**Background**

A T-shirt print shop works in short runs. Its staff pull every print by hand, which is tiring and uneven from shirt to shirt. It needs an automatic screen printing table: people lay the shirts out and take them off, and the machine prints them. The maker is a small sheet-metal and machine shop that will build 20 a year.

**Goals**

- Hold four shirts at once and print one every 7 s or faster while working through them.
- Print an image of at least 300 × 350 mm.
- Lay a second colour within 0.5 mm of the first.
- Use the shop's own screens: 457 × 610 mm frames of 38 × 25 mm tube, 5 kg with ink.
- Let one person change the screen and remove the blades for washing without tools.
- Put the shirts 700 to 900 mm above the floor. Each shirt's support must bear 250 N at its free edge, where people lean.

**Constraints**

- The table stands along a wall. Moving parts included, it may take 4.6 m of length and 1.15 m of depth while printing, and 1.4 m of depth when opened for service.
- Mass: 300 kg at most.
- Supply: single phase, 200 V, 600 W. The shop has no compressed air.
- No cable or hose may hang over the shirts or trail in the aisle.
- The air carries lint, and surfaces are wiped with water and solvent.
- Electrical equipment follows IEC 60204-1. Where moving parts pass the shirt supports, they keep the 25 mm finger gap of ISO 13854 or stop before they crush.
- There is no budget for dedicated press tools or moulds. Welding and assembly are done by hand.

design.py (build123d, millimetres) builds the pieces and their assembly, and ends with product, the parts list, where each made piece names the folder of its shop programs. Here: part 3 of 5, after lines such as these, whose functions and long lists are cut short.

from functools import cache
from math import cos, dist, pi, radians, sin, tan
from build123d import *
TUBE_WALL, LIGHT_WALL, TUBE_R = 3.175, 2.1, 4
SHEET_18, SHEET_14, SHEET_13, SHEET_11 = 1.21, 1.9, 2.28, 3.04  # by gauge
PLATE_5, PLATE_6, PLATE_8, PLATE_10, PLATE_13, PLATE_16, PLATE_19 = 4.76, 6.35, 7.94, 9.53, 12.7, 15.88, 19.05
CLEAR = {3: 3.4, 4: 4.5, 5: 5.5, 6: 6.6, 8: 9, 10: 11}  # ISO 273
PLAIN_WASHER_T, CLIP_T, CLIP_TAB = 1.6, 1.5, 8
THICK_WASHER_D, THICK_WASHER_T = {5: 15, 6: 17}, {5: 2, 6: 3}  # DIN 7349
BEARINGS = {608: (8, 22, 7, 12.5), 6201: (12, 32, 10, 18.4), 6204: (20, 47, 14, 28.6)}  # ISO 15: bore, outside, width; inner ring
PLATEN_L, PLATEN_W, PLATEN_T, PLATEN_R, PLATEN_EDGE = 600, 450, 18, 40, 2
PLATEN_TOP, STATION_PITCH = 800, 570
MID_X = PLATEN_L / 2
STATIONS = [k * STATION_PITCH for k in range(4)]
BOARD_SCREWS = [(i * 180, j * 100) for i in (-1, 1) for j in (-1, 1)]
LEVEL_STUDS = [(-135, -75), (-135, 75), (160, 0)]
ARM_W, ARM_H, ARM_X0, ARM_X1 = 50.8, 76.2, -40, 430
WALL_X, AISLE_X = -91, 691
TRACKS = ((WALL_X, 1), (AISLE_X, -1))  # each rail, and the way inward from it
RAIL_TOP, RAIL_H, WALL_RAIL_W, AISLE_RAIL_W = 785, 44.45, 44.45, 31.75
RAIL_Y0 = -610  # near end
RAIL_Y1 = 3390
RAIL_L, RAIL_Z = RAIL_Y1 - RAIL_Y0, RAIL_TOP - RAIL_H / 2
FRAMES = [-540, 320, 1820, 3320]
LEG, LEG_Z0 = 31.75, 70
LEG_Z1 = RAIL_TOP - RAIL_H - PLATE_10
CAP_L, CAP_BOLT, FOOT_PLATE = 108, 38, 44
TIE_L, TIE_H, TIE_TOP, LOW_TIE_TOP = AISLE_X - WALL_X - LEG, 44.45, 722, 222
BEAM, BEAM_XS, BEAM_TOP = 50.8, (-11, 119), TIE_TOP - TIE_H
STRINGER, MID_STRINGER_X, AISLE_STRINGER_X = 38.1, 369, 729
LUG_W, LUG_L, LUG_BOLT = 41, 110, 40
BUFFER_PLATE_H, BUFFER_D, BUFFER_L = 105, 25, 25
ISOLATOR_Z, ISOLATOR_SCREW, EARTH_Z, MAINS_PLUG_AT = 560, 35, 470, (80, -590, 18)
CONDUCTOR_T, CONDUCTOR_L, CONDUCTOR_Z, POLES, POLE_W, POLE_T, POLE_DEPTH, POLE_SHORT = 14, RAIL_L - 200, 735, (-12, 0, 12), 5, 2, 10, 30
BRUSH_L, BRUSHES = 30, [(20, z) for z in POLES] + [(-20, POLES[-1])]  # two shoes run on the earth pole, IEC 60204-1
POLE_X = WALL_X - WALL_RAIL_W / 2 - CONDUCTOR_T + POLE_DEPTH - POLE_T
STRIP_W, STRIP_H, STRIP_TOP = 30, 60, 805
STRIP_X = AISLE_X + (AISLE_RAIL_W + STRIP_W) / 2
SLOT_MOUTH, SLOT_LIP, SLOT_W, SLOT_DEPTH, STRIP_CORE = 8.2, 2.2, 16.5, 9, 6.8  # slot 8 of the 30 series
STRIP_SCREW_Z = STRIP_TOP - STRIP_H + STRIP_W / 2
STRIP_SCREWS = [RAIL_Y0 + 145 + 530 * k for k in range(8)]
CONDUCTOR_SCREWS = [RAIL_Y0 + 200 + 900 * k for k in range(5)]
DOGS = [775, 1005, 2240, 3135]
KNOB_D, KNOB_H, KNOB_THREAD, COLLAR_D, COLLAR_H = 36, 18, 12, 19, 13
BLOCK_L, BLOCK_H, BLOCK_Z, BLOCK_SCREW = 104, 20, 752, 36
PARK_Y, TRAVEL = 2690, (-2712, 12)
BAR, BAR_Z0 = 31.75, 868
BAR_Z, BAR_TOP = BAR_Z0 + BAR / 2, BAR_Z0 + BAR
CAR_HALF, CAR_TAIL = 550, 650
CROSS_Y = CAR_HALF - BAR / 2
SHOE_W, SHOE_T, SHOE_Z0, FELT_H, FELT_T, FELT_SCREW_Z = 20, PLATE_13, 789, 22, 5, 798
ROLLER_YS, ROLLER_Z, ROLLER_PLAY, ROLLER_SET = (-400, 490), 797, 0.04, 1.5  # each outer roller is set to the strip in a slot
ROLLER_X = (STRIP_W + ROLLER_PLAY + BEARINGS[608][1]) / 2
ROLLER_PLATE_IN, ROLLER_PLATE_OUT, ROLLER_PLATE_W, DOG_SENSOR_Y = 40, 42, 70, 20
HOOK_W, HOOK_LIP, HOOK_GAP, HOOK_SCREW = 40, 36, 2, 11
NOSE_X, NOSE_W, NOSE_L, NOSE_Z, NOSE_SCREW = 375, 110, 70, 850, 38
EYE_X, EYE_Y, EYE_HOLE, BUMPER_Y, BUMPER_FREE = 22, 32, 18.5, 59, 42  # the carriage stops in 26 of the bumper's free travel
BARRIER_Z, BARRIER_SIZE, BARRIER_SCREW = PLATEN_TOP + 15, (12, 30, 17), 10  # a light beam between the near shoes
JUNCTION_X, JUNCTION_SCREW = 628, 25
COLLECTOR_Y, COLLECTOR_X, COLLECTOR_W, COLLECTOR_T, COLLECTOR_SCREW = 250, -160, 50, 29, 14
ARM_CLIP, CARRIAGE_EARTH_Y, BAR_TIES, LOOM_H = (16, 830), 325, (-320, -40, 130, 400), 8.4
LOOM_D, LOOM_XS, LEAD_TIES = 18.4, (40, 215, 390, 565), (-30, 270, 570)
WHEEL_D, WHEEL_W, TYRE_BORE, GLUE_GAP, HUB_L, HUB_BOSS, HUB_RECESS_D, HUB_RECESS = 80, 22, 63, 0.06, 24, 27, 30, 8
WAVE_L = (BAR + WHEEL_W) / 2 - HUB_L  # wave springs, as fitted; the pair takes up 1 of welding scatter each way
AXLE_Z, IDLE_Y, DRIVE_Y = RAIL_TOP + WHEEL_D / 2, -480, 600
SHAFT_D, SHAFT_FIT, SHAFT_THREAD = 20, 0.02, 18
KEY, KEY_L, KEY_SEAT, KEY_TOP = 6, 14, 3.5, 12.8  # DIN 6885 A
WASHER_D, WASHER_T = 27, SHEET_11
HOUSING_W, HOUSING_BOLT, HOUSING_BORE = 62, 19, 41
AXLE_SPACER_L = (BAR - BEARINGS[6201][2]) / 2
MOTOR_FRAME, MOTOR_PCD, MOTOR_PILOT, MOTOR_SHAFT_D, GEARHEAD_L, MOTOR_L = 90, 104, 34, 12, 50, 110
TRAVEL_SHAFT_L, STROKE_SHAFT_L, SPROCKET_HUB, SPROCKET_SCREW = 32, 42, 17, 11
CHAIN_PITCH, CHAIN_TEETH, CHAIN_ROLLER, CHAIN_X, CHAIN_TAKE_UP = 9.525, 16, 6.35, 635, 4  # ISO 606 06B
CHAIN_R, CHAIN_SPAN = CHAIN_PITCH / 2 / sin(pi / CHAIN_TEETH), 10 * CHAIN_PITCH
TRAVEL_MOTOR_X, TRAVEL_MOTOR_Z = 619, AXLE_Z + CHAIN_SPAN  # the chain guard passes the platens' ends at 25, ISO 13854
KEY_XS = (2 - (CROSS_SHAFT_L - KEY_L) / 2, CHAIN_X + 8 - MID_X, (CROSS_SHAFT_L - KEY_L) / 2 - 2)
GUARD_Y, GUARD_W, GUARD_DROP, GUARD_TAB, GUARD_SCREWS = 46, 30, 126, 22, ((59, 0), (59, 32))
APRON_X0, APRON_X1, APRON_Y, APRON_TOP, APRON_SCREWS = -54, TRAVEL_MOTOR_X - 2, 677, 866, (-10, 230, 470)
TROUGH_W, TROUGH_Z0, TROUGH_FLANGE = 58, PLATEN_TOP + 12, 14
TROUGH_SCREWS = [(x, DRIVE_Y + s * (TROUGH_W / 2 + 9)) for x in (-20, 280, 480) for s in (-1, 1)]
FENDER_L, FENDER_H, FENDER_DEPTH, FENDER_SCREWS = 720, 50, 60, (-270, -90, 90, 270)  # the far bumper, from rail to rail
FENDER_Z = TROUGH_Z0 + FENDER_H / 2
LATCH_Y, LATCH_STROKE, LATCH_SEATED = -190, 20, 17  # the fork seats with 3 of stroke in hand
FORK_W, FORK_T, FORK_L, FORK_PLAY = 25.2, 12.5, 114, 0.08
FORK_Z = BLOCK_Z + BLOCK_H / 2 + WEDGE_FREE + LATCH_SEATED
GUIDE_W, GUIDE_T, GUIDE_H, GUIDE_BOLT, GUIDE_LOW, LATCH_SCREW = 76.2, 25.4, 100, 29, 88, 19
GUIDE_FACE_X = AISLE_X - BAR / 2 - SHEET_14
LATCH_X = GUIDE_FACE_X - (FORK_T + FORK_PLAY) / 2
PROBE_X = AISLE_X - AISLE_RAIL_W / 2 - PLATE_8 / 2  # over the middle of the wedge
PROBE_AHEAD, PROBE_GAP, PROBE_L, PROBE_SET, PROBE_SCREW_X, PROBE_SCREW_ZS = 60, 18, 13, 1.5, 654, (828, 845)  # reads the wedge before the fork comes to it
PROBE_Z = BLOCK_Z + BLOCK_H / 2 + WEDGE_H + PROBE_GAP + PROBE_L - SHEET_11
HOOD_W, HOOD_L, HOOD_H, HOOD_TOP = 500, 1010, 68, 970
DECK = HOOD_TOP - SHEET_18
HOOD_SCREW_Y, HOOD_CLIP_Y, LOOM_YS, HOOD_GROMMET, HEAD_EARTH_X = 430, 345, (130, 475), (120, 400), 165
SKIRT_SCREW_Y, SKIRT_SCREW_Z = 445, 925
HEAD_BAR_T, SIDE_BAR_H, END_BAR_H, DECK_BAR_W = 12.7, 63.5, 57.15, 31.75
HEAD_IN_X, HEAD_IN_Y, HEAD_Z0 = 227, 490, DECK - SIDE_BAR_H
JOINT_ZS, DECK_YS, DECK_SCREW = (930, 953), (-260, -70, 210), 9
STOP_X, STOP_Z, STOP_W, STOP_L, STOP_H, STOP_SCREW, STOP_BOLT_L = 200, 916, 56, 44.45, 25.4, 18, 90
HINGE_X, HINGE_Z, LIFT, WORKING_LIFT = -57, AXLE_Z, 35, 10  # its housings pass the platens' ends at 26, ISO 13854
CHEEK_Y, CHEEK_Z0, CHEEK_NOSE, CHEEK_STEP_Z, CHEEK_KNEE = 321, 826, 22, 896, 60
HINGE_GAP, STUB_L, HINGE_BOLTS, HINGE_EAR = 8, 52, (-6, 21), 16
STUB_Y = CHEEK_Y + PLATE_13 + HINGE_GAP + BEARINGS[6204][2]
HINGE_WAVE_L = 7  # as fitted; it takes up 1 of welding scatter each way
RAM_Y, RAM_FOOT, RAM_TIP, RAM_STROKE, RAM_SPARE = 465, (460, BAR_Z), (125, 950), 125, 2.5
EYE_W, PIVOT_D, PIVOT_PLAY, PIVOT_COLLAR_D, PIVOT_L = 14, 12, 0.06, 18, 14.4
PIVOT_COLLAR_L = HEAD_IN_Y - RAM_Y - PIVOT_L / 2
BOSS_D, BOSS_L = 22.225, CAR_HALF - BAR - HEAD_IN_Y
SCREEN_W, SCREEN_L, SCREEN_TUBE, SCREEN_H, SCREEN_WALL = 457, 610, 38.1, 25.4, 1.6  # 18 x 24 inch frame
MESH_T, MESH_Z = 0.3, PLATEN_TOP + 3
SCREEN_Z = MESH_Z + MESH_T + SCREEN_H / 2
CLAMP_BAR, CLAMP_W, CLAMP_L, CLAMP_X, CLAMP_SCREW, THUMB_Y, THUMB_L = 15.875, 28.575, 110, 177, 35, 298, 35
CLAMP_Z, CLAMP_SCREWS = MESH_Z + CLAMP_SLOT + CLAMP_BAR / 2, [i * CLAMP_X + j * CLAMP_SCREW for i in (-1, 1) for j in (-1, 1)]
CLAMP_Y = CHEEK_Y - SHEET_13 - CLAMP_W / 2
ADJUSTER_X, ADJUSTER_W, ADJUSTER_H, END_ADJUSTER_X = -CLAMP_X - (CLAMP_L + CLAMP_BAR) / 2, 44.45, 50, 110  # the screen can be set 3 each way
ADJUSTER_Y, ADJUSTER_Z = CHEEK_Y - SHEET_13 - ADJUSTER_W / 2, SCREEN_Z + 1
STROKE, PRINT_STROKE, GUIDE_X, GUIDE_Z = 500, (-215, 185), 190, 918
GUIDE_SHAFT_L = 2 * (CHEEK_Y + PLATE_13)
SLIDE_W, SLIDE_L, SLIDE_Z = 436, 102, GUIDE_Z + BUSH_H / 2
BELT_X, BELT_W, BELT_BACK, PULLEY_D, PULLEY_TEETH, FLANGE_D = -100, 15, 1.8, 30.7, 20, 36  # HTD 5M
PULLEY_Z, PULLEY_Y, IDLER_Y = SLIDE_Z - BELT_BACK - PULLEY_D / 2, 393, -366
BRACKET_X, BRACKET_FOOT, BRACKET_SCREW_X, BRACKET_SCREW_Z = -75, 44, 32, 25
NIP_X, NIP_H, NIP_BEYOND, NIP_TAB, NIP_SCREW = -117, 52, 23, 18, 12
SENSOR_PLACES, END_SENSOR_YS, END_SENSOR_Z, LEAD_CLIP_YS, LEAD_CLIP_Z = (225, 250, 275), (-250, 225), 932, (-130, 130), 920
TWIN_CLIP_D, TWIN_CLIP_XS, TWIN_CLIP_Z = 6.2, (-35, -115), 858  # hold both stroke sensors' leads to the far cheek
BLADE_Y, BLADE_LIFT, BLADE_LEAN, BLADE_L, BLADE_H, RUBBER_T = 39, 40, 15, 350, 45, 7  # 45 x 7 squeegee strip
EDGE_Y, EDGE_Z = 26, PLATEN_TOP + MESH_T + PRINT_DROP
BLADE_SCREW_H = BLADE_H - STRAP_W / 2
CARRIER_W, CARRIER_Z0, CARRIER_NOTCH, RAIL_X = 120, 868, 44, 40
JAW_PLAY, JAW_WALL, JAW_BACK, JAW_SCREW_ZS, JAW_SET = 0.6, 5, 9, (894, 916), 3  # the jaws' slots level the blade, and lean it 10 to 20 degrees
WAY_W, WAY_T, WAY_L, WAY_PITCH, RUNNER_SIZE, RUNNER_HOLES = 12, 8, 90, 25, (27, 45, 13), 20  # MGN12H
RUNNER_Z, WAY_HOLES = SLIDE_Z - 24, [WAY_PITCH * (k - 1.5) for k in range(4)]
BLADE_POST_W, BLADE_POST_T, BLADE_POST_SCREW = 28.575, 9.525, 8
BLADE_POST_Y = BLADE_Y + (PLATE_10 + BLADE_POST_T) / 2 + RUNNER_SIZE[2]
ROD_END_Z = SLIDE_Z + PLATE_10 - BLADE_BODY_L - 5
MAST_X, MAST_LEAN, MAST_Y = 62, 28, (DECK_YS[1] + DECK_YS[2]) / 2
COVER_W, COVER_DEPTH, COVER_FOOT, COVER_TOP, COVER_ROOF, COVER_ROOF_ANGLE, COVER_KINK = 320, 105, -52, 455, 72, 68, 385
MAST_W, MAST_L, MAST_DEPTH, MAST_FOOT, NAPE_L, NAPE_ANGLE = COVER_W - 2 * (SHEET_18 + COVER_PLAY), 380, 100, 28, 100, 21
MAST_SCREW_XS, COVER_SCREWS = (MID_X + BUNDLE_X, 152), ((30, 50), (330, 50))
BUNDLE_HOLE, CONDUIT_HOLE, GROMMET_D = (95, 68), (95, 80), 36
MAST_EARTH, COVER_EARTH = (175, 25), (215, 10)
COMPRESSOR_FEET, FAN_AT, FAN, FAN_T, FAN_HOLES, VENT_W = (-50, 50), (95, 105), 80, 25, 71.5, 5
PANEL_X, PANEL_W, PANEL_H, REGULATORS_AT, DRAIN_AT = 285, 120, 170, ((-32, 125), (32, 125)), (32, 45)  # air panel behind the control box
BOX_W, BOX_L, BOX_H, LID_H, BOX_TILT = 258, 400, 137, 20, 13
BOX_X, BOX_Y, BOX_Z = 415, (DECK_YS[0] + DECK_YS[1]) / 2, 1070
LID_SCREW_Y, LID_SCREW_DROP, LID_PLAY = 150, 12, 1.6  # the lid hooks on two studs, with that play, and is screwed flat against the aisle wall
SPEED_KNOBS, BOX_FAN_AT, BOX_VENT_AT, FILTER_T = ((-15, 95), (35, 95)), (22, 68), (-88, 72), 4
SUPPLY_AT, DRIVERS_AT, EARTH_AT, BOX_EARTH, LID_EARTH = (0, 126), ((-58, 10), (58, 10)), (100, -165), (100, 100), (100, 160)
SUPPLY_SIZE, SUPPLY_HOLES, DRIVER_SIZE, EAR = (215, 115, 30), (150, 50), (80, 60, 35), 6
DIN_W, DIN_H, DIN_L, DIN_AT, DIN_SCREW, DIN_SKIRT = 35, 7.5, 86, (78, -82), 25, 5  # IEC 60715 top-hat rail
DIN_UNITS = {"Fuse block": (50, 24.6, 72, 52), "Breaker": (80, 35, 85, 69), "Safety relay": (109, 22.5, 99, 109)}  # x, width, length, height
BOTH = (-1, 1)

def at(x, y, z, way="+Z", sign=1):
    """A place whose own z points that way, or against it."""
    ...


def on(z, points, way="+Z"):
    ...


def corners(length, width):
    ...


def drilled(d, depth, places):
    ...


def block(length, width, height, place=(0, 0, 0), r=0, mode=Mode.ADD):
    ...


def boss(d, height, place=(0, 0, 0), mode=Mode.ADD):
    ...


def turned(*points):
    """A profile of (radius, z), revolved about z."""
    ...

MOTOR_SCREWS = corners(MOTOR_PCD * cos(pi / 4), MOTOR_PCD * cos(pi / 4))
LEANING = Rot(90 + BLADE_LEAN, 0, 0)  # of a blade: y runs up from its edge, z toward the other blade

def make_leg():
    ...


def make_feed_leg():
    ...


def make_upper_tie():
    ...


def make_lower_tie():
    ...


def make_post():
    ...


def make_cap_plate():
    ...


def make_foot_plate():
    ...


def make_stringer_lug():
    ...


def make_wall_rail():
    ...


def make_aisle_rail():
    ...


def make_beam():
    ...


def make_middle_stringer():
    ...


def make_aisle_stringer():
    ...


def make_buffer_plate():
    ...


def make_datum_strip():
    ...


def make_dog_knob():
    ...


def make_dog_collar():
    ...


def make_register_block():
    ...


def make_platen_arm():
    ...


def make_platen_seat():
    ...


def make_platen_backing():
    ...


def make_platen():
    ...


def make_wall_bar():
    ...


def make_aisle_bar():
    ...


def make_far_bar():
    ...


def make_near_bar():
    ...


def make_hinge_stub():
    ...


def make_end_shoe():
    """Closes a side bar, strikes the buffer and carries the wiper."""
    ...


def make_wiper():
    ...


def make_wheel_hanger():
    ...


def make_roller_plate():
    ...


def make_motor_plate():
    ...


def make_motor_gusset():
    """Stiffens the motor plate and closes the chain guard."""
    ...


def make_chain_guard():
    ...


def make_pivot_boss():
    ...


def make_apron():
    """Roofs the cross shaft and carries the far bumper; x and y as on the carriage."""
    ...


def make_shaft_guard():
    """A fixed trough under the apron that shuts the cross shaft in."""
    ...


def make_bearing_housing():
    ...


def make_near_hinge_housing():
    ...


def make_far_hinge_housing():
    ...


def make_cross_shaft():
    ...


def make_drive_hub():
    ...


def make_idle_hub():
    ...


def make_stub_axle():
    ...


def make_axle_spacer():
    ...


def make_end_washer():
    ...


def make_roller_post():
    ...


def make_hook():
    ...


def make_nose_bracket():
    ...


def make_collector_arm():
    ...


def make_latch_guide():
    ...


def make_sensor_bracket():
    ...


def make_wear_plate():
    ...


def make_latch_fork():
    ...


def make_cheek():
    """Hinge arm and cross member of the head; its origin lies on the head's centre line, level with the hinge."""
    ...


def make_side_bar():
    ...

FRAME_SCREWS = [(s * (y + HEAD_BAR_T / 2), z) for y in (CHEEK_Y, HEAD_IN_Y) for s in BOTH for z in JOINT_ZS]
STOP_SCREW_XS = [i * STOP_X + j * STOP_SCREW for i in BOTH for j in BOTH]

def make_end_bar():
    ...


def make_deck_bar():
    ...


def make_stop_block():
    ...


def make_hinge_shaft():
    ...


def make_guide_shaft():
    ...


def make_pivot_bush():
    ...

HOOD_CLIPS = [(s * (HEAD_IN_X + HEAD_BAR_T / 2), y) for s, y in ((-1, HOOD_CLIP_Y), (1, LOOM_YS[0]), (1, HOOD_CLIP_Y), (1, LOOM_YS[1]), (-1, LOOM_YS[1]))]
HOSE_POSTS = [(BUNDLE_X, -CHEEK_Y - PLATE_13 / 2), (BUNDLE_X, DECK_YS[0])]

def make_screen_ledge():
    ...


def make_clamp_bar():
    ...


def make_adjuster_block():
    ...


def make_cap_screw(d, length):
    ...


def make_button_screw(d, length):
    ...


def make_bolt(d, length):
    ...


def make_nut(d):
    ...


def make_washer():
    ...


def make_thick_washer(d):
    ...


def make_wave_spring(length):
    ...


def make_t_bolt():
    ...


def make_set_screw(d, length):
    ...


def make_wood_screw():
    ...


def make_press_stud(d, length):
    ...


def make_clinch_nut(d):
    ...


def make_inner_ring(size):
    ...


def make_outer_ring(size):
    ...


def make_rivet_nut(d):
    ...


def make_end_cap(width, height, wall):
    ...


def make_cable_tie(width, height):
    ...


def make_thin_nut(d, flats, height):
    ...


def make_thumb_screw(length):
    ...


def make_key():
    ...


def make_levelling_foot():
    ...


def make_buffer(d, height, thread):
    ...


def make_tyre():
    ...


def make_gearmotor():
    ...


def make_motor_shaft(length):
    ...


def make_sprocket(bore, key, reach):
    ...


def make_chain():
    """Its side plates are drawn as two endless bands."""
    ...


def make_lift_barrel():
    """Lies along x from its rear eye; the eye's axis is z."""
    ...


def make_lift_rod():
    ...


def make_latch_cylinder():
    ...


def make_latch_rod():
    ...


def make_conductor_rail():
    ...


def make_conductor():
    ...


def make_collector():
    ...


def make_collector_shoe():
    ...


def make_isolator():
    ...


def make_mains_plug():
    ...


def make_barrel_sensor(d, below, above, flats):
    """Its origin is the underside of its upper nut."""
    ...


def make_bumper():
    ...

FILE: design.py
def make_far_bumper():
    with BuildPart() as bumper:
        block(FENDER_L, FENDER_H, FENDER_DEPTH)
        fillet(bumper.edges().filter_by(Axis.X).group_by(Axis.Z)[-1], 6)
        drilled(6, 10, [at(x, 0, 0, "-Z") for x in FENDER_SCREWS])
    return bumper.part


def make_light_barrier():
    with BuildPart() as barrier:
        block(*BARRIER_SIZE[:2], 4, r=1)
        block(BARRIER_SIZE[0], 11, BARRIER_SIZE[2], r=1)
        drilled(7, 0.5, [at(0, 0, BARRIER_SIZE[2])])
        drilled(CLEAR[4], 4, [at(0, s * BARRIER_SCREW, 4) for s in BOTH])
    return barrier.part


def make_junction_box():
    with BuildPart() as box:
        block(62, 26, 6, r=3)
        block(40, 26, 16, r=3)
        drilled(CLEAR[4], 6, [at(s * JUNCTION_SCREW, 0, 6) for s in BOTH])
    return box.part


def make_end_sensor():
    with BuildPart() as sensor:
        block(14, 32, 7, r=1)
        with Locations((0, 0, 7)):
            CounterBoreHole(CLEAR[4] / 2, 4, 3)
    return sensor.part


def make_power_supply():
    with BuildPart() as supply:
        block(*SUPPLY_SIZE, r=2)
        drilled(4, 6.5, on(0, corners(*SUPPLY_HOLES), "-Z"))
    return supply.part


def make_motor_driver():
    with BuildPart() as driver:
        block(*DRIVER_SIZE, r=2)
        block(DRIVER_SIZE[0] + 4 * EAR, 16, 2, r=2)
        drilled(CLEAR[4], 2, [at(s * (DRIVER_SIZE[0] / 2 + EAR), 0, 2) for s in BOTH])
    return driver.part


def make_din_rail():
    with BuildPart() as part:
        block(DIN_L, 27, DIN_H)
        block(DIN_L, DIN_W, 1, (0, 0, DIN_H - 1))
        block(DIN_L, 25, DIN_H, (0, 0, 1), mode=Mode.SUBTRACT)
        drilled(CLEAR[4], 1, [at(s * DIN_SCREW, 0, 1) for s in BOTH])
    return part.part


def make_din_unit(name):
    """Stands on the rail's face; its terminals lie in the two shoulders."""
    _, width, length, height = DIN_UNITS[name]
    with BuildPart() as unit:  # its hook and its sprung catch are drawn alike
        block(width, length, 2 * height / 3 + DIN_SKIRT, (0, 0, -DIN_SKIRT))
        block(width, 45, height)
        with BuildSketch(Plane.YZ):
            Polygon((0, 0), (0, -DIN_SKIRT), (DIN_W / 2 + 0.5, -DIN_SKIRT), (DIN_W / 2 - 0.6, -1.1), (DIN_W / 2, -1.1), (DIN_W / 2, 0), align=None)
            mirror(about=Plane.YZ)
        extrude(amount=width, both=True, mode=Mode.SUBTRACT)
    return unit.part


def make_fan(hole):
    with BuildPart() as fan:  # drawn without its blades
        block(FAN, FAN, FAN_T, r=4)
        drilled(FAN - 4, FAN_T, [at(0, 0, FAN_T)])
        boss(34, FAN_T)
        block(FAN, 4, 3)
        block(4, FAN, 3)
        drilled(hole, FAN_T, on(FAN_T, corners(FAN_HOLES, FAN_HOLES)))
    return fan.part


def make_fan_filter():
    with BuildPart() as grille:  # drawn without its mat
        block(FAN + 4, FAN + 4, FILTER_T, r=5)
        with BuildSketch():
            with GridLocations(6, 0, 10, 1):
                SlotOverall(FAN - 16, 4, rotation=90)
        extrude(amount=FILTER_T, mode=Mode.SUBTRACT)
        drilled(CLEAR[4], FILTER_T, on(FILTER_T, corners(FAN_HOLES, FAN_HOLES)))
    return grille.part


def control_body():
    turned((0, -42), (10, -42), (10, -14), (11, -14), (11, 0), (14.5, 0), (14.5, 3), (13, 5), (0, 5))


def make_stop_button():
    with BuildPart() as button:
        turned((0, 0), (10, 0), (10, 24), (17, 26), (17, 42), (0, 42))
        fillet(button.edges().sort_by(Axis.Z)[-1], 8)
        control_body()
    return button.part


def make_push_button(height):
    with BuildPart() as button:
        boss(22, height)
        fillet(button.edges().sort_by(Axis.Z)[-1], 2)
        control_body()
    return button.part


def make_dial():
    with BuildPart() as dial:
        control_body()
        boss(22, 14)
        block(8, 20, 28, r=3)
    return dial.part


def make_earth_terminal():
    with BuildPart() as terminal:
        boss(9, 2)
        block(16, 5, 2, (-8, 0, 0))
        block(10, 5, 5, (-11, 0, 0))
        Hole(CLEAR[4] / 2)
    return terminal.part


# Places

def facing(origin, x_dir, z_dir):
    return Location(Plane(origin, x_dir=x_dir, z_dir=z_dir))


def across(x, y, z, sign=1):
    """For a plate that stands along the table: its y is up, and its z points to the aisle or to the wall."""
    return facing((x, y, z), (0, sign, 0), (sign, 0, 0))


def along(x, y, z, sign=1):
    """For a plate that stands across the table: its y is up, and its z points to the far end or to the near one."""
    return facing((x, y, z), (-sign, 0, 0), (0, sign, 0))


def keyed(x, y, z, sign=1):
    """For a wheel on a shaft across the table, with its key on top."""
    return facing((x, y, z), (0, 0, 1), (sign, 0, 0))


CAR, HEAD = Pos(0, PARK_Y, 0), Pos(MID_X, PARK_Y, 0)
ENDS = [HEAD * Rot(0, 0, 180), HEAD]
MAST = CAR * Pos(MAST_X, MAST_Y, HOOD_TOP) * Rot(0, 90 - MAST_LEAN, 180)
BOX = CAR * Pos(BOX_X, BOX_Y, BOX_Z) * Rot(0, BOX_TILT, 0)
CHASSIS, LID = BOX * Pos(0, 0, SHEET_18 + PLATE_5), BOX * Pos(-LID_PLAY / 2, 0, BOX_H)
NOSE = CAR * Pos(NOSE_X, -CAR_HALF, NOSE_Z) * Rot(0, 0, 180)
SHOES = [CAR * along(x, y, BAR_Z, s) for x, _ in TRACKS for y, s in ((-CAR_HALF, -1), (CAR_TAIL, 1))]
RAIL_ENDS = [along(x, y, AXLE_Z, s) for x, _ in TRACKS for y, s in ((RAIL_Y0, -1), (RAIL_Y1, 1))]
RAIL_FIXINGS = [at(x, y + s * CAP_BOLT, RAIL_TOP - RAIL_H, "-Z") for x, _ in TRACKS for y in FRAMES for s in BOTH]
BEAM_FIXINGS = [Pos(x, y, BEAM_TOP) for x in BEAM_XS for y in FRAMES + STATIONS]
STRINGER_FIXINGS = [Pos(MID_STRINGER_X, y, LOW_TIE_TOP) for y in FRAMES]
ISOLATOR = along(WALL_X, FRAMES[0] - LEG / 2, ISOLATOR_Z, -1)
STRIP_FIXINGS = [at(AISLE_X + AISLE_RAIL_W / 2, y, STRIP_SCREW_Z, "+X") for y in STRIP_SCREWS]
BLOCK_FIXINGS = [at(AISLE_X - AISLE_RAIL_W / 2, y + LATCH_Y + s * BLOCK_SCREW, BLOCK_Z, "-X") for y in STATIONS for s in BOTH]
CONDUCTOR_FIXINGS = [at(WALL_X - WALL_RAIL_W / 2, y, RAIL_Z, "-X") for y in CONDUCTOR_SCREWS]
NOSE_FIXINGS = [NOSE * at(s * NOSE_SCREW, 0, BAR_Z - NOSE_Z, "+Y") for s in BOTH]
APRON_FIXINGS = [CAR * at(x, CAR_HALF, BAR_Z, "+Y") for x in APRON_SCREWS]
LOOM_FIXINGS = [CAR * at(x, CROSS_Y, BAR_Z0, "-Z") for x in LOOM_XS]
BARRIERS = [CAR * across(x + s * SHOE_W / 2, -CAR_HALF - SHOE_T / 2, BARRIER_Z, s) for x, s in TRACKS]
ARM_FIXINGS = [CAR * Pos(WALL_X, COLLECTOR_Y + s * COLLECTOR_SCREW, BAR_TOP) for s in BOTH]
JUNCTION_FIXINGS = [CAR * Pos(JUNCTION_X + s * JUNCTION_SCREW, -CROSS_Y, BAR_TOP) for s in BOTH]
EARTH_SCREWS = [CHASSIS * Pos(EARTH_AT), ISOLATOR * Pos(0, EARTH_Z - ISOLATOR_Z), CAR * Pos(WALL_X, CARRIAGE_EARTH_Y, BAR_TOP)]
EARTH_STUDS = [BOX * at(BOX_EARTH[0], BOX_L / 2 - SHEET_18, BOX_EARTH[1], "-Y"), LID * at(*LID_EARTH, -SHEET_18, "-Z"),
               MAST * at(*MAST_EARTH, SHEET_14), MAST * at(*COVER_EARTH, COVER_DEPTH - SHEET_18, "-Z")]
HEAD_EARTH = HEAD * Pos(HEAD_EARTH_X, CHEEK_Y + PLATE_13 / 2, HOOD_TOP)
RIVETED = {  # by thread: each tube, with the places of its rivet nuts
    8: [("Wall rail-1", RAIL_FIXINGS[:8]), ("Aisle rail-1", RAIL_FIXINGS[8:]), ("Beam-1", BEAM_FIXINGS[:8]), ("Beam-2", BEAM_FIXINGS[8:]),
        *[(f"Lower tie-{k}", [place]) for k, place in enumerate(STRINGER_FIXINGS, 1)]],
    6: [("Wall rail-1", CONDUCTOR_FIXINGS), ("Aisle rail-1", STRIP_FIXINGS), ("Aisle rail-1", BLOCK_FIXINGS),
        ("Near bar-1", NOSE_FIXINGS), ("Far bar-1", APRON_FIXINGS), ("Wall bar-1", ARM_FIXINGS)],
    4: [("Feed leg-1", EARTH_SCREWS[1:2]), ("Wall bar-1", EARTH_SCREWS[2:]), ("Near bar-1", JUNCTION_FIXINGS), ("Far bar-1", LOOM_FIXINGS)],
}
PROBE = CAR * Pos(PROBE_X, LATCH_Y - PROBE_AHEAD, PROBE_Z)
MAINS_CLIPS = [CAR * at(COLLECTOR_X, COLLECTOR_Y + ARM_CLIP[0], ARM_CLIP[1], "+X"), HEAD * Pos(*HOOD_CLIPS[0], HOOD_TOP)]
LOOM_CLIPS = [HEAD * Pos(x, y, HOOD_TOP) * Rot(0, 0, turn) for (x, y), turn in zip(HOOD_CLIPS[1:], (90, 90, 135, 180))]
LEAD_CLIPS = [HEAD * at(-HEAD_IN_X, y, LEAD_CLIP_Z, "+X") * Rot(0, 0, -90) for y in LEAD_CLIP_YS]
TWIN_CLIPS = [HEAD * at(x, CHEEK_Y + PLATE_13, TWIN_CLIP_Z, "+Y") * Rot(0, 0, 180) for x in TWIN_CLIP_XS]
DRIVE_WHEELS = [CAR * keyed(x - s * WHEEL_W / 2, DRIVE_Y, AXLE_Z, -s) for x, s in TRACKS]
IDLE_WHEELS = [CAR * keyed(x - s * WHEEL_W / 2, IDLE_Y, AXLE_Z, -s) for x, s in TRACKS]
IDLE_AXLES = [CAR * keyed(x - s * BEARINGS[6201][2] / 2, IDLE_Y, AXLE_Z, s) for x, s in TRACKS]
AXLE_SEATS = [CAR * across(x + s * BAR / 2, DRIVE_Y, AXLE_Z, -s) for x, s in TRACKS]
HINGE_SEATS = [CAR * along(HINGE_X, s * STUB_Y, HINGE_Z, s) for s in BOTH]
SEATED = Pos(0, 0, -BEARINGS[6204][2])
SHAFT_ENDS = [HINGE_SEATS[0], HINGE_SEATS[1] * Pos(0, 0, HINGE_WAVE_L), *[end * at(s * GUIDE_X, GUIDE_SHAFT_L / 2, GUIDE_Z, "+Y") for end in ENDS for s in BOTH]]
ROLLER_PLATES = [CAR * Pos(STRIP_X, y, BAR_Z0 - PLATE_10) for y in ROLLER_YS]
ROLLERS = [CAR * Pos(STRIP_X + s * ROLLER_X, y, ROLLER_Z) for y in ROLLER_YS for s in BOTH]
HOOKS = [place * across(ROLLER_PLATE_OUT, 0, PLATE_10 / 2) for place in ROLLER_PLATES]
TRAVEL_MOTOR = CAR * across(TRAVEL_MOTOR_X, DRIVE_Y, TRAVEL_MOTOR_Z)
GUIDE = CAR * across(GUIDE_FACE_X, LATCH_Y, BAR_TOP)
RAM_WAY = Vector(RAM_TIP[0] - RAM_FOOT[0], 0, RAM_TIP[1] - RAM_FOOT[1]).normalized()
RAM_FEET, RAM_TIPS = [[CAR * facing((x, s * RAM_Y, z), RAM_WAY, (0, 1, 0)) for s in BOTH] for x, z in (RAM_FOOT, RAM_TIP)]
PIVOTS = [CAR * at(x, s * HEAD_IN_Y, z, "-Y", s) for x, z in (RAM_FOOT, RAM_TIP) for s in BOTH]
MOTOR_BRACKET = HEAD * facing((BRACKET_X, PULLEY_Y, PULLEY_Z), (0, 0, -1), (1, 0, 0))
IDLER_BRACKET = HEAD * keyed(BRACKET_X, IDLER_Y, PULLEY_Z)
STROKE_MOTOR = HEAD * keyed(BRACKET_X + PLATE_5, PULLEY_Y, PULLEY_Z, -1)
IDLER = HEAD * keyed(BELT_X, IDLER_Y, PULLEY_Z, -1)
HOLDER_FIXINGS = [HEAD * at(x, s * (CHEEK_Y + PLATE_13), CLAMP_Z, "+Y", s) for s in BOTH for x in (ADJUSTER_X, *CLAMP_SCREWS)]
NIP_GUARDS = [HEAD * facing((NIP_X, s * (CHEEK_Y + PLATE_13), PULLEY_Z), (0, 0, -s), (1, 0, 0)) for s in BOTH]
BLADES = [end * Pos(0, EDGE_Y, EDGE_Z) for end in ENDS[::-1]]
ROD_ENDS = [end * Pos(0, BLADE_Y, ROD_END_Z) for end in ENDS[::-1]]
CARRIERS = [rod * along(0, PLATE_10 / 2, 0, -1) for rod in ROD_ENDS]

GUIDE_RAILS = [end * along(s * RAIL_X, BLADE_POST_Y - BLADE_POST_T / 2, SLIDE_Z - WAY_L / 2, -1) for end in ENDS[::-1] for s in BOTH]
RUNNERS = [rail * Pos(0, RUNNER_Z - SLIDE_Z + WAY_L / 2) for rail in GUIDE_RAILS]
JAWS = [blade * across(k * s * (CARRIER_W + PLATE_10) / 2 - PLATE_10 / 2, 0, 0) for blade, k in zip(BLADES, (1, -1)) for s in BOTH]
JAW_FIXINGS = [HEAD * at(s * (CARRIER_W / 2 + PLATE_10), k * BLADE_Y, z, "+X", s) for k in (1, -1) for s in BOTH for z in JAW_SCREW_ZS]
STRAPS = [blade * LEANING * Pos(0, BLADE_SCREW_H, 0) for blade in BLADES]
HOLDERS = [strap * Pos(0, 0, -t - PLATE_6) * Rot(0, 0, turn) for strap, t, turn in zip(STRAPS, (RUBBER_T, PLATE_5 + SHEET_13), (0, 180))]  # x points to the aisle
AIR_PANEL = CAR * across(PANEL_X, DECK_YS[2], HOOD_TOP)
POSTS = [HEAD * Pos(x, y, HOOD_TOP) * Rot(0, 0, 90) for x, y in HOSE_POSTS]
SKIRT_FIXINGS = [HEAD * at(i * (HEAD_IN_X + HEAD_BAR_T), j * SKIRT_SCREW_Y, SKIRT_SCREW_Z, "+X", i) for i in BOTH for j in BOTH]
COVER_FIXINGS = [MAST * at(x, s * COVER_W / 2, z, "+Y", s) for s in BOTH for x, z in COVER_SCREWS]
GROMMETS = [*[MAST * at(BUNDLE_HOLE[0], s * MAST_W / 2, BUNDLE_HOLE[1], "+Y", s) for s in BOTH], MAST * Pos(*CONDUIT_HOLE, COVER_DEPTH), HEAD * Pos(*HOOD_GROMMET, HOOD_TOP)]
BACKINGS = [at(MID_X, y, PLATEN_TOP - PLATEN_T, "-Z") for y in STATIONS]
SEATS = [Pos(MID_X, y, BEAM_TOP + ARM_H) for y in STATIONS]

WHEEL_BODIES, ROLLER_BODIES, BLADE_BODIES = ["wall wheel", "aisle wheel"], [f"roller {k}" for k in (1, 2, 3, 4)], ["squeegee", "flood blade"]
BARREL_BODIES, ROD_BODIES, PIVOT_BODIES = ["near barrel", "far barrel"], ["near rod", "far rod"], ["carriage"] * 2 + ["head"] * 2
BODIES, COPIES, STANDARD = {"table": []}, {}, {}


def copies(name, piece, places, body="table"):
    """The piece at each place. Notes the body that carries each copy: one for all, or a list that is spread evenly over them."""
    for k in range(len(places)):
        names = COPIES.setdefault(name, [])
        names.append(f"{name}-{len(names) + 1}")
        BODIES.setdefault(body if isinstance(body, str) else body[k * len(body) // len(places)], []).append(names[-1])
    if piece.label:
        STANDARD[name] = {"bought": piece.label}
    return [place * piece for place in places]


def rivet_nut_copies(d):
    nuts = [(place, "carriage" if " bar-" in owner else "table") for owner, places in RIVETED[d] for place in places]
    return copies(f"Rivet nut M{d}", make_rivet_nut(d), *zip(*nuts))


def tube_ends(xs, z):
    return [along(x, y, z, s) for y, s in ((RAIL_Y0, -1), (RAIL_Y1, 1)) for x in xs]


def on_din_rail(name):
    return CHASSIS * Pos(DIN_UNITS[name][0], DIN_AT[1], DIN_H)


def moved(places, *steps):
    return [place * step for place in places for step in steps]


def up(z, way="+Z"):
    return at(0, 0, z, way)


if __name__ == "__main__":
    assembly = Compound(children=[
        *copies("Feed leg", make_feed_leg(), [Pos(WALL_X, FRAMES[0], LEG_Z0)]),  # Feed leg
        *copies("Leg", make_leg(), [Pos(x, y, LEG_Z0) for y in FRAMES for x, _ in TRACKS][1:]),  # Leg
        *copies("Upper tie", make_upper_tie(), [Pos(MID_X, y, TIE_TOP - TIE_H / 2) for y in FRAMES]),  # Upper tie
        *copies("Lower tie", make_lower_tie(), [Pos(MID_X, y, LOW_TIE_TOP - LEG / 2) for y in FRAMES]),  # Lower tie
        *copies("Post", make_post(), [Pos(MID_X, y, LOW_TIE_TOP) for y in FRAMES]),  # Post
        *copies("Cap plate", make_cap_plate(), [Pos(x, y, LEG_Z1) for y in FRAMES for x, _ in TRACKS]),  # Cap plate
        *copies("Foot plate", make_foot_plate(), [Pos(x, y, LEG_Z0 - PLATE_16) for y in FRAMES for x, _ in TRACKS]),  # Foot plate
        *copies("Stringer lug", make_stringer_lug(), [Pos(AISLE_X + LEG / 2, y, LOW_TIE_TOP - PLATE_8) for y in FRAMES]),  # Stringer lug
        *copies("Levelling foot", make_levelling_foot(), [Pos(x, y, 0) for y in FRAMES for x, _ in TRACKS]),  # Levelling foot
        *copies("Foot nut", make_nut(16), [at(x, y, LEG_Z0 - PLATE_16, "-Z") for y in FRAMES for x, _ in TRACKS]),  # Foot nut
        *copies("Wall rail", make_wall_rail(), [Pos(WALL_X, RAIL_Y0, RAIL_Z)]),  # Wall rail
        *copies("Aisle rail", make_aisle_rail(), [Pos(AISLE_X, RAIL_Y0, RAIL_Z)]),  # Aisle rail
        *rivet_nut_copies(8),  # Rivet nut M8
        *rivet_nut_copies(6),  # Rivet nut M6
        *rivet_nut_copies(4),  # Rivet nut M4
        *copies("Rail bolt", make_bolt(8, 25), moved(RAIL_FIXINGS, up(PLATE_10))),  # Rail bolt
        *copies("Buffer plate", make_buffer_plate(), RAIL_ENDS),  # Buffer plate
        *copies("End buffer", make_buffer(BUFFER_D, BUFFER_L, 8), moved(RAIL_ENDS, up(0, "-Z"))),  # End buffer
        *copies("Beam", make_beam(), [Pos(x, RAIL_Y0, BEAM_TOP - BEAM / 2) for x in BEAM_XS]),  # Beam
        *copies("Beam bolt", make_cap_screw(8, 20), [Pos(x, y, BEAM_TOP + TUBE_WALL) for x in BEAM_XS for y in FRAMES]),  # Beam bolt
        *copies("Middle stringer", make_middle_stringer(), [Pos(MID_STRINGER_X, RAIL_Y0, LOW_TIE_TOP + STRINGER / 2)]),  # Middle stringer
        *copies("Stringer bolt", make_cap_screw(8, 20), moved(STRINGER_FIXINGS, up(LIGHT_WALL))),  # Stringer bolt
        *copies("Aisle stringer", make_aisle_stringer(), [Pos(AISLE_STRINGER_X, RAIL_Y0, LOW_TIE_TOP + STRINGER / 2)]),  # Aisle stringer
        *copies("Lug bolt", make_cap_screw(8, 10), [Pos(AISLE_STRINGER_X, y + s * LUG_BOLT, LOW_TIE_TOP + LIGHT_WALL) for y in FRAMES for s in BOTH]),  # Lug bolt
        *copies("Beam end cap", make_end_cap(BEAM, BEAM, TUBE_WALL), tube_ends(BEAM_XS, BEAM_TOP - BEAM / 2)),  # Beam end cap
        *copies("Stringer end cap", make_end_cap(STRINGER, STRINGER, LIGHT_WALL), tube_ends((MID_STRINGER_X, AISLE_STRINGER_X), LOW_TIE_TOP + STRINGER / 2)),  # Stringer end cap
        *copies("Datum strip", make_datum_strip(), [Pos(STRIP_X, RAIL_Y0, STRIP_TOP)]),  # Datum strip
        *copies("Strip screw", make_cap_screw(6, 35), moved(STRIP_FIXINGS, up(STRIP_W - SLOT_DEPTH))),  # Strip screw
        *copies("Dog bolt", make_t_bolt(), [at(STRIP_X, y, STRIP_TOP - SLOT_LIP, "-Z") for y in DOGS]),  # Dog bolt
        *copies("Dog collar", make_dog_collar(), [Pos(STRIP_X, y, STRIP_TOP) for y in DOGS]),  # Dog collar
        *copies("Dog knob", make_dog_knob(), [at(STRIP_X, y, STRIP_TOP + COLLAR_H + KNOB_H, "-Z") for y in DOGS]),  # Dog knob
        *copies("Register block", make_register_block(), [across(AISLE_X - AISLE_RAIL_W / 2, y + LATCH_Y, BLOCK_Z, -1) for y in STATIONS]),  # Register block
        *copies("Block screw", make_button_screw(6, 20), moved(BLOCK_FIXINGS, up(PLATE_8))),  # Block screw
        *copies("Conductor rail", make_conductor_rail(), [Pos(WALL_X - WALL_RAIL_W / 2, RAIL_Y0, CONDUCTOR_Z)]),  # Conductor rail
        *copies("Conductor", make_conductor(), [Pos(POLE_X + POLE_T / 2, RAIL_Y0 + RAIL_L / 2, CONDUCTOR_Z + z) for z in POLES]),  # Conductor
        *copies("Conductor screw", make_button_screw(6, 30), moved(CONDUCTOR_FIXINGS, up(CONDUCTOR_T))),  # Conductor screw
        *copies("Isolator", make_isolator(), [ISOLATOR]),  # Isolator
        *copies("Mains plug", make_mains_plug(), [at(*MAINS_PLUG_AT, "+X")]),  # Mains plug
        *copies("Isolator screw", make_cap_screw(5, 12), [ISOLATOR * at(0, s * ISOLATOR_SCREW, -TUBE_WALL, "-Z") for s in BOTH]),  # Isolator screw
        *copies("Platen arm", make_platen_arm(), [Pos(0, y, BEAM_TOP + ARM_H / 2) for y in STATIONS]),  # Platen arm
        *copies("Arm bolt", make_cap_screw(8, 20), [Pos(x, y, BEAM_TOP + TUBE_WALL) for y in STATIONS for x in BEAM_XS]),  # Arm bolt
        *copies("Arm end cap", make_end_cap(ARM_W, ARM_H, TUBE_WALL), [across(x, y, BEAM_TOP + ARM_H / 2, s) for y in STATIONS for x, s in ((ARM_X0, -1), (ARM_X1, 1))]),  # Arm end cap
        *copies("Platen seat", make_platen_seat(), SEATS),  # Platen seat
        *copies("Platen backing", make_platen_backing(), BACKINGS),  # Platen backing
        *copies("Levelling stud", make_press_stud(6, 40), moved(BACKINGS, *on(0, LEVEL_STUDS))),  # Levelling stud
        *copies("Levelling nut", make_nut(6), moved(SEATS, *on(PLATE_5, LEVEL_STUDS))),  # Levelling nut
        *copies("Seat nut", make_nut(6), moved(SEATS, *on(0, LEVEL_STUDS, "-Z"))),  # Seat nut
        *copies("Platen", make_platen(), [Pos(MID_X, y, PLATEN_TOP - PLATEN_T) for y in STATIONS]),  # Platen
        *copies("Platen screw", make_wood_screw(), moved(BACKINGS, *on(SHEET_11, BOARD_SCREWS))),  # Platen screw

        *copies("Wall bar", make_wall_bar(), [CAR * Pos(WALL_X, 0, BAR_Z)], "carriage"),  # Wall bar
        *copies("Aisle bar", make_aisle_bar(), [CAR * Pos(AISLE_X, 0, BAR_Z)], "carriage"),  # Aisle bar
        *copies("Near bar", make_near_bar(), [HEAD * Pos(0, -CROSS_Y, BAR_Z)], "carriage"),  # Near bar
        *copies("Far bar", make_far_bar(), [HEAD * Pos(0, CROSS_Y, BAR_Z)], "carriage"),  # Far bar
        *copies("Hinge stub", make_hinge_stub(), [CAR * Pos(WALL_X + BAR / 2, s * (STUB_Y + BAR / 2), BAR_Z) * Rot(90 - 90 * s, 0, 0) for s in BOTH], "carriage"),  # Hinge stub
        *copies("End shoe", make_end_shoe(), SHOES, "carriage"),  # End shoe
        *copies("Wheel hanger", make_wheel_hanger(), [CAR * across(x + s * BAR / 2, IDLE_Y, AXLE_Z, s) for x, s in TRACKS], "carriage"),  # Wheel hanger
        *copies("Roller plate", make_roller_plate(), ROLLER_PLATES, "carriage"),  # Roller plate
        *copies("Motor plate", make_motor_plate(), [TRAVEL_MOTOR], "carriage"),  # Motor plate
        *copies("Motor gusset", make_motor_gusset(), [CAR * along(TRAVEL_MOTOR_X + PLATE_6, CAR_HALF + SHEET_11, TRAVEL_MOTOR_Z, -1)], "carriage"),  # Motor gusset
        *copies("Pivot boss", make_pivot_boss(), moved(PIVOTS[:2], up(-BOSS_L)), "carriage"),  # Pivot boss
        *copies("Wiper", make_wiper(), moved(SHOES, Pos(0, FELT_SCREW_Z - BAR_Z, SHOE_T)), "carriage"),  # Wiper
        *copies("Wiper screw", make_button_screw(5, 12), moved(SHOES, Pos(0, FELT_SCREW_Z - BAR_Z, SHOE_T + FELT_T)), "carriage"),  # Wiper screw
        *copies("Bearing housing", make_bearing_housing(), moved(AXLE_SEATS, up(-PLATE_19)), "carriage"),  # Bearing housing
        *copies("Near hinge housing", make_near_hinge_housing(), moved(HINGE_SEATS[:1], up(-PLATE_19)), "carriage"),  # Near hinge housing
        *copies("Far hinge housing", make_far_hinge_housing(), moved(HINGE_SEATS[1:], up(-PLATE_19)), "carriage"),  # Far hinge housing
        *copies("Housing bolt", make_cap_screw(8, 20), moved(AXLE_SEATS, *[Pos(s * HOUSING_BOLT, BAR_Z - AXLE_Z, TUBE_WALL) for s in BOTH]), "carriage"),  # Housing bolt
        *copies("Housing bolt", make_cap_screw(8, 20), [CAR * at(HINGE_X + x, s * (STUB_Y + TUBE_WALL), BAR_Z, "+Y", s) for s in BOTH for x in HINGE_BOLTS], "carriage"),  # Housing bolt
        *copies("Shaft bearing outer", make_outer_ring(6204), moved(AXLE_SEATS + HINGE_SEATS, SEATED), "carriage"),  # Shaft bearing outer
        *copies("Shaft bearing inner", make_inner_ring(6204), moved(AXLE_SEATS + HINGE_SEATS, SEATED), ["axle", "axle", "head", "head"]),  # Shaft bearing inner
        *copies("Cross shaft", make_cross_shaft(), [HEAD * Pos(0, DRIVE_Y, AXLE_Z)], "axle"),  # Cross shaft
        *copies("Key", make_key(), [HEAD * Pos(x, DRIVE_Y, AXLE_Z + SHAFT_D / 2 - KEY_SEAT) for x in KEY_XS], "axle"),  # Key
        *copies("Wave spring", make_wave_spring(WAVE_L), AXLE_SEATS, "axle"),  # Wave spring
        *copies("Drive hub", make_drive_hub(), DRIVE_WHEELS, "axle"),  # Drive hub
        *copies("Tyre", make_tyre(), moved(DRIVE_WHEELS + IDLE_WHEELS, up(-WHEEL_W)), ["axle", "axle", *WHEEL_BODIES]),  # Tyre
        *copies("End washer", make_end_washer(), moved(DRIVE_WHEELS, up(-HUB_RECESS)), "axle"),  # End washer
        *copies("End screw", make_button_screw(8, 16), moved(DRIVE_WHEELS, up(WASHER_T - HUB_RECESS)), "axle"),  # End screw
        *copies("Axle sprocket", make_sprocket(SHAFT_D + SHAFT_FIT, KEY, KEY_TOP), [CAR * keyed(CHAIN_X, DRIVE_Y, AXLE_Z)], "axle"),  # Axle sprocket
        *copies("Travel motor", make_gearmotor(), [TRAVEL_MOTOR], "carriage"),  # Travel motor
        *copies("Travel motor shaft", make_motor_shaft(TRAVEL_SHAFT_L), [CAR * keyed(TRAVEL_MOTOR_X, DRIVE_Y, TRAVEL_MOTOR_Z)], "travel motor"),  # Travel motor shaft
        *copies("Travel motor screw", make_cap_screw(6, 16), moved([TRAVEL_MOTOR], *on(PLATE_6, MOTOR_SCREWS)), "carriage"),  # Travel motor screw
        *copies("Motor sprocket", make_sprocket(MOTOR_SHAFT_D, 4, 7.8), [CAR * keyed(CHAIN_X, DRIVE_Y, TRAVEL_MOTOR_Z)], "travel motor"),  # Motor sprocket
        *copies("Sprocket screw", make_set_screw(5, 8), [CAR * at(CHAIN_X + SPROCKET_SCREW, DRIVE_Y + d / 2 + 8, z, "+Y") for d, z in ((SHAFT_D, AXLE_Z), (MOTOR_SHAFT_D, TRAVEL_MOTOR_Z))], ["axle", "travel motor"]),  # Sprocket screw
        *copies("Chain", make_chain(), [CAR * across(CHAIN_X, DRIVE_Y, AXLE_Z + CHAIN_SPAN / 2)], "carriage"),  # Chain
        *copies("Chain guard", make_chain_guard(), [CAR * across(TRAVEL_MOTOR_X + PLATE_6 + GUARD_W, DRIVE_Y, TRAVEL_MOTOR_Z, -1)], "carriage"),  # Chain guard
        *copies("Guard screw", make_button_screw(5, 8), moved([TRAVEL_MOTOR], *on(PLATE_6 + SHEET_18, GUARD_SCREWS)), "carriage"),  # Guard screw
        *copies("Apron", make_apron(), [CAR * up(APRON_TOP - SHEET_14)], "carriage"),  # Apron
        *copies("Apron screw", make_button_screw(6, 16), moved(APRON_FIXINGS, up(SHEET_14)), "carriage"),  # Apron screw
        *copies("Shaft guard", make_shaft_guard(), [CAR * Pos(0, DRIVE_Y, TROUGH_Z0)], "carriage"),  # Shaft guard
        *copies("Shaft guard nut", make_clinch_nut(4), moved([CAR], *on(APRON_TOP - SHEET_14 - SHEET_18, TROUGH_SCREWS, "-Z")), "carriage"),  # Shaft guard nut
        *copies("Shaft guard screw", make_button_screw(4, 8), moved([CAR], *on(APRON_TOP, TROUGH_SCREWS)), "carriage"),  # Shaft guard screw
        *copies("Far bumper", make_far_bumper(), [HEAD * along(0, APRON_Y, FENDER_Z)], "carriage"),  # Far bumper
        *copies("Far bumper screw", make_button_screw(6, 10), [HEAD * at(x, APRON_Y - SHEET_14, FENDER_Z, "-Y") for x in FENDER_SCREWS], "carriage"),  # Far bumper screw
        *copies("Idle hub", make_idle_hub(), IDLE_WHEELS, WHEEL_BODIES),  # Idle hub
        *copies("Wheel bearing outer", make_outer_ring(6201), IDLE_AXLES, WHEEL_BODIES),  # Wheel bearing outer
        *copies("Wheel bearing inner", make_inner_ring(6201), IDLE_AXLES, "carriage"),  # Wheel bearing inner
        *copies("Stub axle", make_stub_axle(), IDLE_AXLES, "carriage"),  # Stub axle
        *copies("Axle spacer", make_axle_spacer(), moved(IDLE_AXLES, up(BEARINGS[6201][2])), "carriage"),  # Axle spacer
        *copies("Axle nut", make_nut(10), moved(IDLE_AXLES, up(BEARINGS[6201][2] + AXLE_SPACER_L + PLATE_10)), "carriage"),  # Axle nut
        *copies("Side roller outer", make_outer_ring(608), ROLLERS, ROLLER_BODIES),  # Side roller outer
        *copies("Side roller inner", make_inner_ring(608), ROLLERS, "carriage"),  # Side roller inner
        *copies("Roller post", make_roller_post(), moved(ROLLERS, up(BEARINGS[608][2])), "carriage"),  # Roller post
        *copies("Roller screw", make_cap_screw(8, 70), moved(ROLLERS[::2], up(0, "-Z")), "carriage"),  # Roller screw
        *copies("Outer roller screw", make_cap_screw(8, 80), moved(ROLLERS[1::2], up(0, "-Z")), "carriage"),  # Outer roller screw
        *copies("Roller nut", make_nut(8), moved(ROLLER_PLATES, Pos(ROLLER_X, 0, PLATE_10)), "carriage"),  # Roller nut
        *copies("Hook", make_hook(), HOOKS, "carriage"),  # Hook
        *copies("Hook screw", make_cap_screw(5, 10), moved(HOOKS, *[Pos(s * HOOK_SCREW, 0, PLATE_5) for s in BOTH]), "carriage"),  # Hook screw
        *copies("Dog sensor", make_barrel_sensor(12, 29, 20, 17), moved(ROLLER_PLATES, Pos(0, DOG_SENSOR_Y, PLATE_10)), "carriage"),  # Dog sensor
        *copies("Nose bracket", make_nose_bracket(), [NOSE], "carriage"),  # Nose bracket
        *copies("Nose screw", make_cap_screw(6, 16), moved(NOSE_FIXINGS, up(SHEET_11)), "carriage"),  # Nose screw
        *copies("Station sensor", make_barrel_sensor(18, 24, 40, 24), moved([NOSE], *[Pos(s * EYE_X, EYE_Y, SHEET_11) for s in BOTH]), "carriage"),  # Station sensor
        *copies("Sensor nut", make_thin_nut(18, 24, 4), moved([NOSE], *[at(s * EYE_X, EYE_Y, 0, "-Z") for s in BOTH]), "carriage"),  # Sensor nut
        *copies("Bumper", make_bumper(), moved([NOSE], Pos(0, BUMPER_Y, 0)), "carriage"),  # Bumper
        *copies("Bumper screw", make_thumb_screw(10), moved([NOSE], *[Pos(s * NOSE_SCREW, BUMPER_Y, SHEET_11) for s in BOTH]), "carriage"),  # Bumper screw
        *copies("Beam sender", make_light_barrier(), BARRIERS[:1], "carriage"),  # Beam sender
        *copies("Beam receiver", make_light_barrier(), BARRIERS[1:], "carriage"),  # Beam receiver
        *copies("Barrier screw", make_button_screw(4, 12), moved(BARRIERS, *[Pos(0, s * BARRIER_SCREW, 4) for s in BOTH]), "carriage"),  # Barrier screw
        *copies("Lead tie", make_cable_tie(BAR, BAR + LOOM_H / 2), [CAR * across(x, -CROSS_Y, BAR_Z - LOOM_H / 4) for x in LEAD_TIES], "carriage"),  # Lead tie
        *copies("Junction box", make_junction_box(), [CAR * Pos(JUNCTION_X, -CROSS_Y, BAR_TOP)], "carriage"),  # Junction box
        *copies("Junction screw", make_cap_screw(4, 16), moved(JUNCTION_FIXINGS, up(6)), "carriage"),  # Junction screw
        *copies("Collector arm", make_collector_arm(), [CAR * Pos(WALL_X, COLLECTOR_Y, BAR_TOP)], "carriage"),  # Collector arm
        *copies("Collector arm screw", make_button_screw(6, 16), moved(ARM_FIXINGS, up(SHEET_11)), "carriage"),  # Collector arm screw
        *copies("Collector", make_collector(), [CAR * Pos(COLLECTOR_X, COLLECTOR_Y, CONDUCTOR_Z)], "carriage"),  # Collector
        *copies("Collector shoe", make_collector_shoe(), [CAR * Pos(POLE_X, COLLECTOR_Y + y, CONDUCTOR_Z + z) for y, z in BRUSHES], "carriage"),  # Collector shoe
        *copies("Collector screw", make_button_screw(5, 10), [CAR * at(COLLECTOR_X - SHEET_11, COLLECTOR_Y + s * COLLECTOR_SCREW, CONDUCTOR_Z, "-X") for s in BOTH], "carriage"),  # Collector screw
        *copies("Latch guide", make_latch_guide(), [GUIDE], "carriage"),  # Latch guide
        *copies("Wear plate", make_wear_plate(), [GUIDE], "carriage"),  # Wear plate
        *copies("Wear plate screw", make_button_screw(6, 12), [GUIDE * Pos(s * GUIDE_BOLT, -GUIDE_LOW, SHEET_14) for s in BOTH], "carriage"),  # Wear plate screw
        *copies("Guide screw", make_cap_screw(6, 16), [GUIDE * Pos(s * GUIDE_BOLT, -BAR / 2, SHEET_14 + TUBE_WALL) for s in BOTH], "carriage"),  # Guide screw
        *copies("Sensor bracket", make_sensor_bracket(), [PROBE], "carriage"),  # Sensor bracket
        *copies("Sensor bracket screw", make_cap_screw(5, 12), [CAR * at(PROBE_SCREW_X, LATCH_Y - GUIDE_W / 2 - SHEET_11, z, "-Y") for z in PROBE_SCREW_ZS], "carriage"),  # Sensor bracket screw
        *copies("Stop sensor", make_barrel_sensor(12, PROBE_L, 20, 17), [PROBE * up(SHEET_11)], "carriage"),  # Stop sensor
        *copies("Stop sensor nut", make_thin_nut(12, 17, 4), [PROBE * up(0, "-Z")], "carriage"),  # Stop sensor nut
        *copies("Bar tie", make_cable_tie(BAR, BAR + LOOM_H), [CAR * along(AISLE_X, y, BAR_Z + LOOM_H / 2) for y in BAR_TIES], "carriage"),  # Bar tie
        *copies("Latch cylinder", make_latch_cylinder(), [CAR * Pos(LATCH_X, LATCH_Y, BAR_TOP)], "carriage"),  # Latch cylinder
        *copies("Latch screw", make_cap_screw(5, 50), [CAR * Pos(LATCH_X, LATCH_Y + s * LATCH_SCREW, BAR_TOP + 40) for s in BOTH], "carriage"),  # Latch screw
        *copies("Latch rod", make_latch_rod(), [CAR * Pos(LATCH_X, LATCH_Y, FORK_Z + FORK_L)], "latch"),  # Latch rod
        *copies("Latch fork", make_latch_fork(), [CAR * across(LATCH_X, LATCH_Y, FORK_Z)], "latch"),  # Latch fork

        *copies("Cheek", make_cheek(), [HEAD * along(0, y, HINGE_Z, -1) for y in (-CHEEK_Y, CHEEK_Y + PLATE_13)], "head"),  # Cheek
        *copies("Side bar", make_side_bar(), [HEAD * Pos(s * (HEAD_IN_X + HEAD_BAR_T / 2), 0, DECK) for s in BOTH], "head"),  # Side bar
        *copies("End bar", make_end_bar(), [HEAD * Pos(0, s * (HEAD_IN_Y + HEAD_BAR_T / 2), HEAD_Z0) for s in BOTH], "head"),  # End bar
        *copies("Deck bar", make_deck_bar(), [HEAD * Pos(0, y, DECK) for y in DECK_YS], "head"),  # Deck bar
        *copies("Frame screw", make_cap_screw(6, 25), [HEAD * at(s * (HEAD_IN_X + HEAD_BAR_T), y, z, "+X", s) for s in BOTH for y, z in FRAME_SCREWS], "head"),  # Frame screw
        *copies("Deck screw", make_cap_screw(5, 25), [HEAD * at(s * (HEAD_IN_X + HEAD_BAR_T), y + k * DECK_SCREW, DECK - HEAD_BAR_T / 2, "+X", s) for s in BOTH for y in DECK_YS for k in BOTH], "head"),  # Deck screw
        *copies("Stop block", make_stop_block(), moved(ENDS, *[Pos(s * STOP_X, HEAD_IN_Y + HEAD_BAR_T, STOP_Z) for s in BOTH]), "head"),  # Stop block
        *copies("Stop block screw", make_cap_screw(6, 55), moved(ENDS, *[at(x, HEAD_IN_Y + HEAD_BAR_T + STOP_L, STOP_Z, "+Y") for x in STOP_SCREW_XS]), "head"),  # Stop block screw
        *copies("Height screw", make_bolt(10, STOP_BOLT_L), moved(ENDS, *[Pos(s * STOP_X, CROSS_Y, BAR_TOP + STOP_BOLT_L) for s in BOTH]), "head"),  # Height screw
        *copies("Height nut", make_nut(10), moved(ENDS, *[Pos(s * STOP_X, CROSS_Y, STOP_Z + STOP_H / 2) for s in BOTH]), "head"),  # Height nut
        *copies("Hinge shaft", make_hinge_shaft(), [CAR * Pos(HINGE_X, HINGE_WAVE_L / 2, HINGE_Z) * Rot(0, 0, 90)], "head"),  # Hinge shaft
        *copies("Hinge wave spring", make_wave_spring(HINGE_WAVE_L), HINGE_SEATS[1:], "head"),  # Hinge wave spring
        *copies("Hinge set screw", make_set_screw(6, 12), [CAR * at(HINGE_X - CHEEK_NOSE, s * (CHEEK_Y + PLATE_13 / 2), HINGE_Z, "-X") for s in BOTH], "head"),  # Hinge set screw
        *copies("Guide shaft", make_guide_shaft(), [HEAD * Pos(s * GUIDE_X, 0, GUIDE_Z) * Rot(0, 0, 90) for s in BOTH], "head"),  # Guide shaft
        *copies("End washer", make_end_washer(), SHAFT_ENDS, "head"),  # End washer
        *copies("End screw", make_button_screw(8, 16), moved(SHAFT_ENDS, up(WASHER_T)), "head"),  # End screw
        *copies("Lift barrel", make_lift_barrel(), RAM_FEET, BARREL_BODIES),  # Lift barrel
        *copies("Lift rod", make_lift_rod(), RAM_TIPS, ROD_BODIES),  # Lift rod
        *copies("Pivot bush", make_pivot_bush(), PIVOTS, PIVOT_BODIES),  # Pivot bush
        *copies("Pivot washer", make_washer(), moved(PIVOTS, up(PIVOT_COLLAR_L + PIVOT_L)), PIVOT_BODIES),  # Pivot washer
        *copies("Pivot screw", make_cap_screw(8, 45), moved(PIVOTS, up(PIVOT_COLLAR_L + PIVOT_L + PLAIN_WASHER_T)), PIVOT_BODIES),  # Pivot screw
        *copies("Screen ledge", make_screen_ledge(), moved(ENDS, along(0, CHEEK_Y, MESH_Z - SHEET_13, -1)), "head"),  # Screen ledge

        *copies("Clamp bar", make_clamp_bar(), moved(ENDS, *[Pos(s * CLAMP_X, CLAMP_Y, CLAMP_Z) * Rot(0, 0, 180) for s in BOTH]), "head"),  # Clamp bar
        *copies("Clamp bar washer", make_thick_washer(6), HOLDER_FIXINGS, "head"),  # Clamp bar washer
        *copies("Clamp bar screw", make_cap_screw(6, 25), moved(HOLDER_FIXINGS, up(THICK_WASHER_T[6])), "head"),  # Clamp bar screw
        *copies("Hand screw", make_thumb_screw(THUMB_L), moved(ENDS, *[Pos(s * CLAMP_X, THUMB_Y, SCREEN_Z + SCREEN_H / 2 + THUMB_L) for s in BOTH]), "head"),  # Hand screw
        *copies("Adjuster block", make_adjuster_block(), [HEAD * Pos(ADJUSTER_X, s * ADJUSTER_Y, CLAMP_Z) for s in BOTH], "head"),  # Adjuster block
        *copies("Register screw", make_thumb_screw(30), [HEAD * at(-SCREEN_W / 2 - 30, s * ADJUSTER_Y, ADJUSTER_Z, "-X") for s in BOTH], "head"),  # Register screw
        *copies("Register nut", make_nut(6), [HEAD * at(ADJUSTER_X - CLAMP_BAR / 2, s * ADJUSTER_Y, ADJUSTER_Z, "-X") for s in BOTH], "head"),  # Register nut
        *copies("Ledge nut", make_clinch_nut(6), moved(ENDS, at(END_ADJUSTER_X, CHEEK_Y - SHEET_13, ADJUSTER_Z, "-Y")), "head"),  # Ledge nut
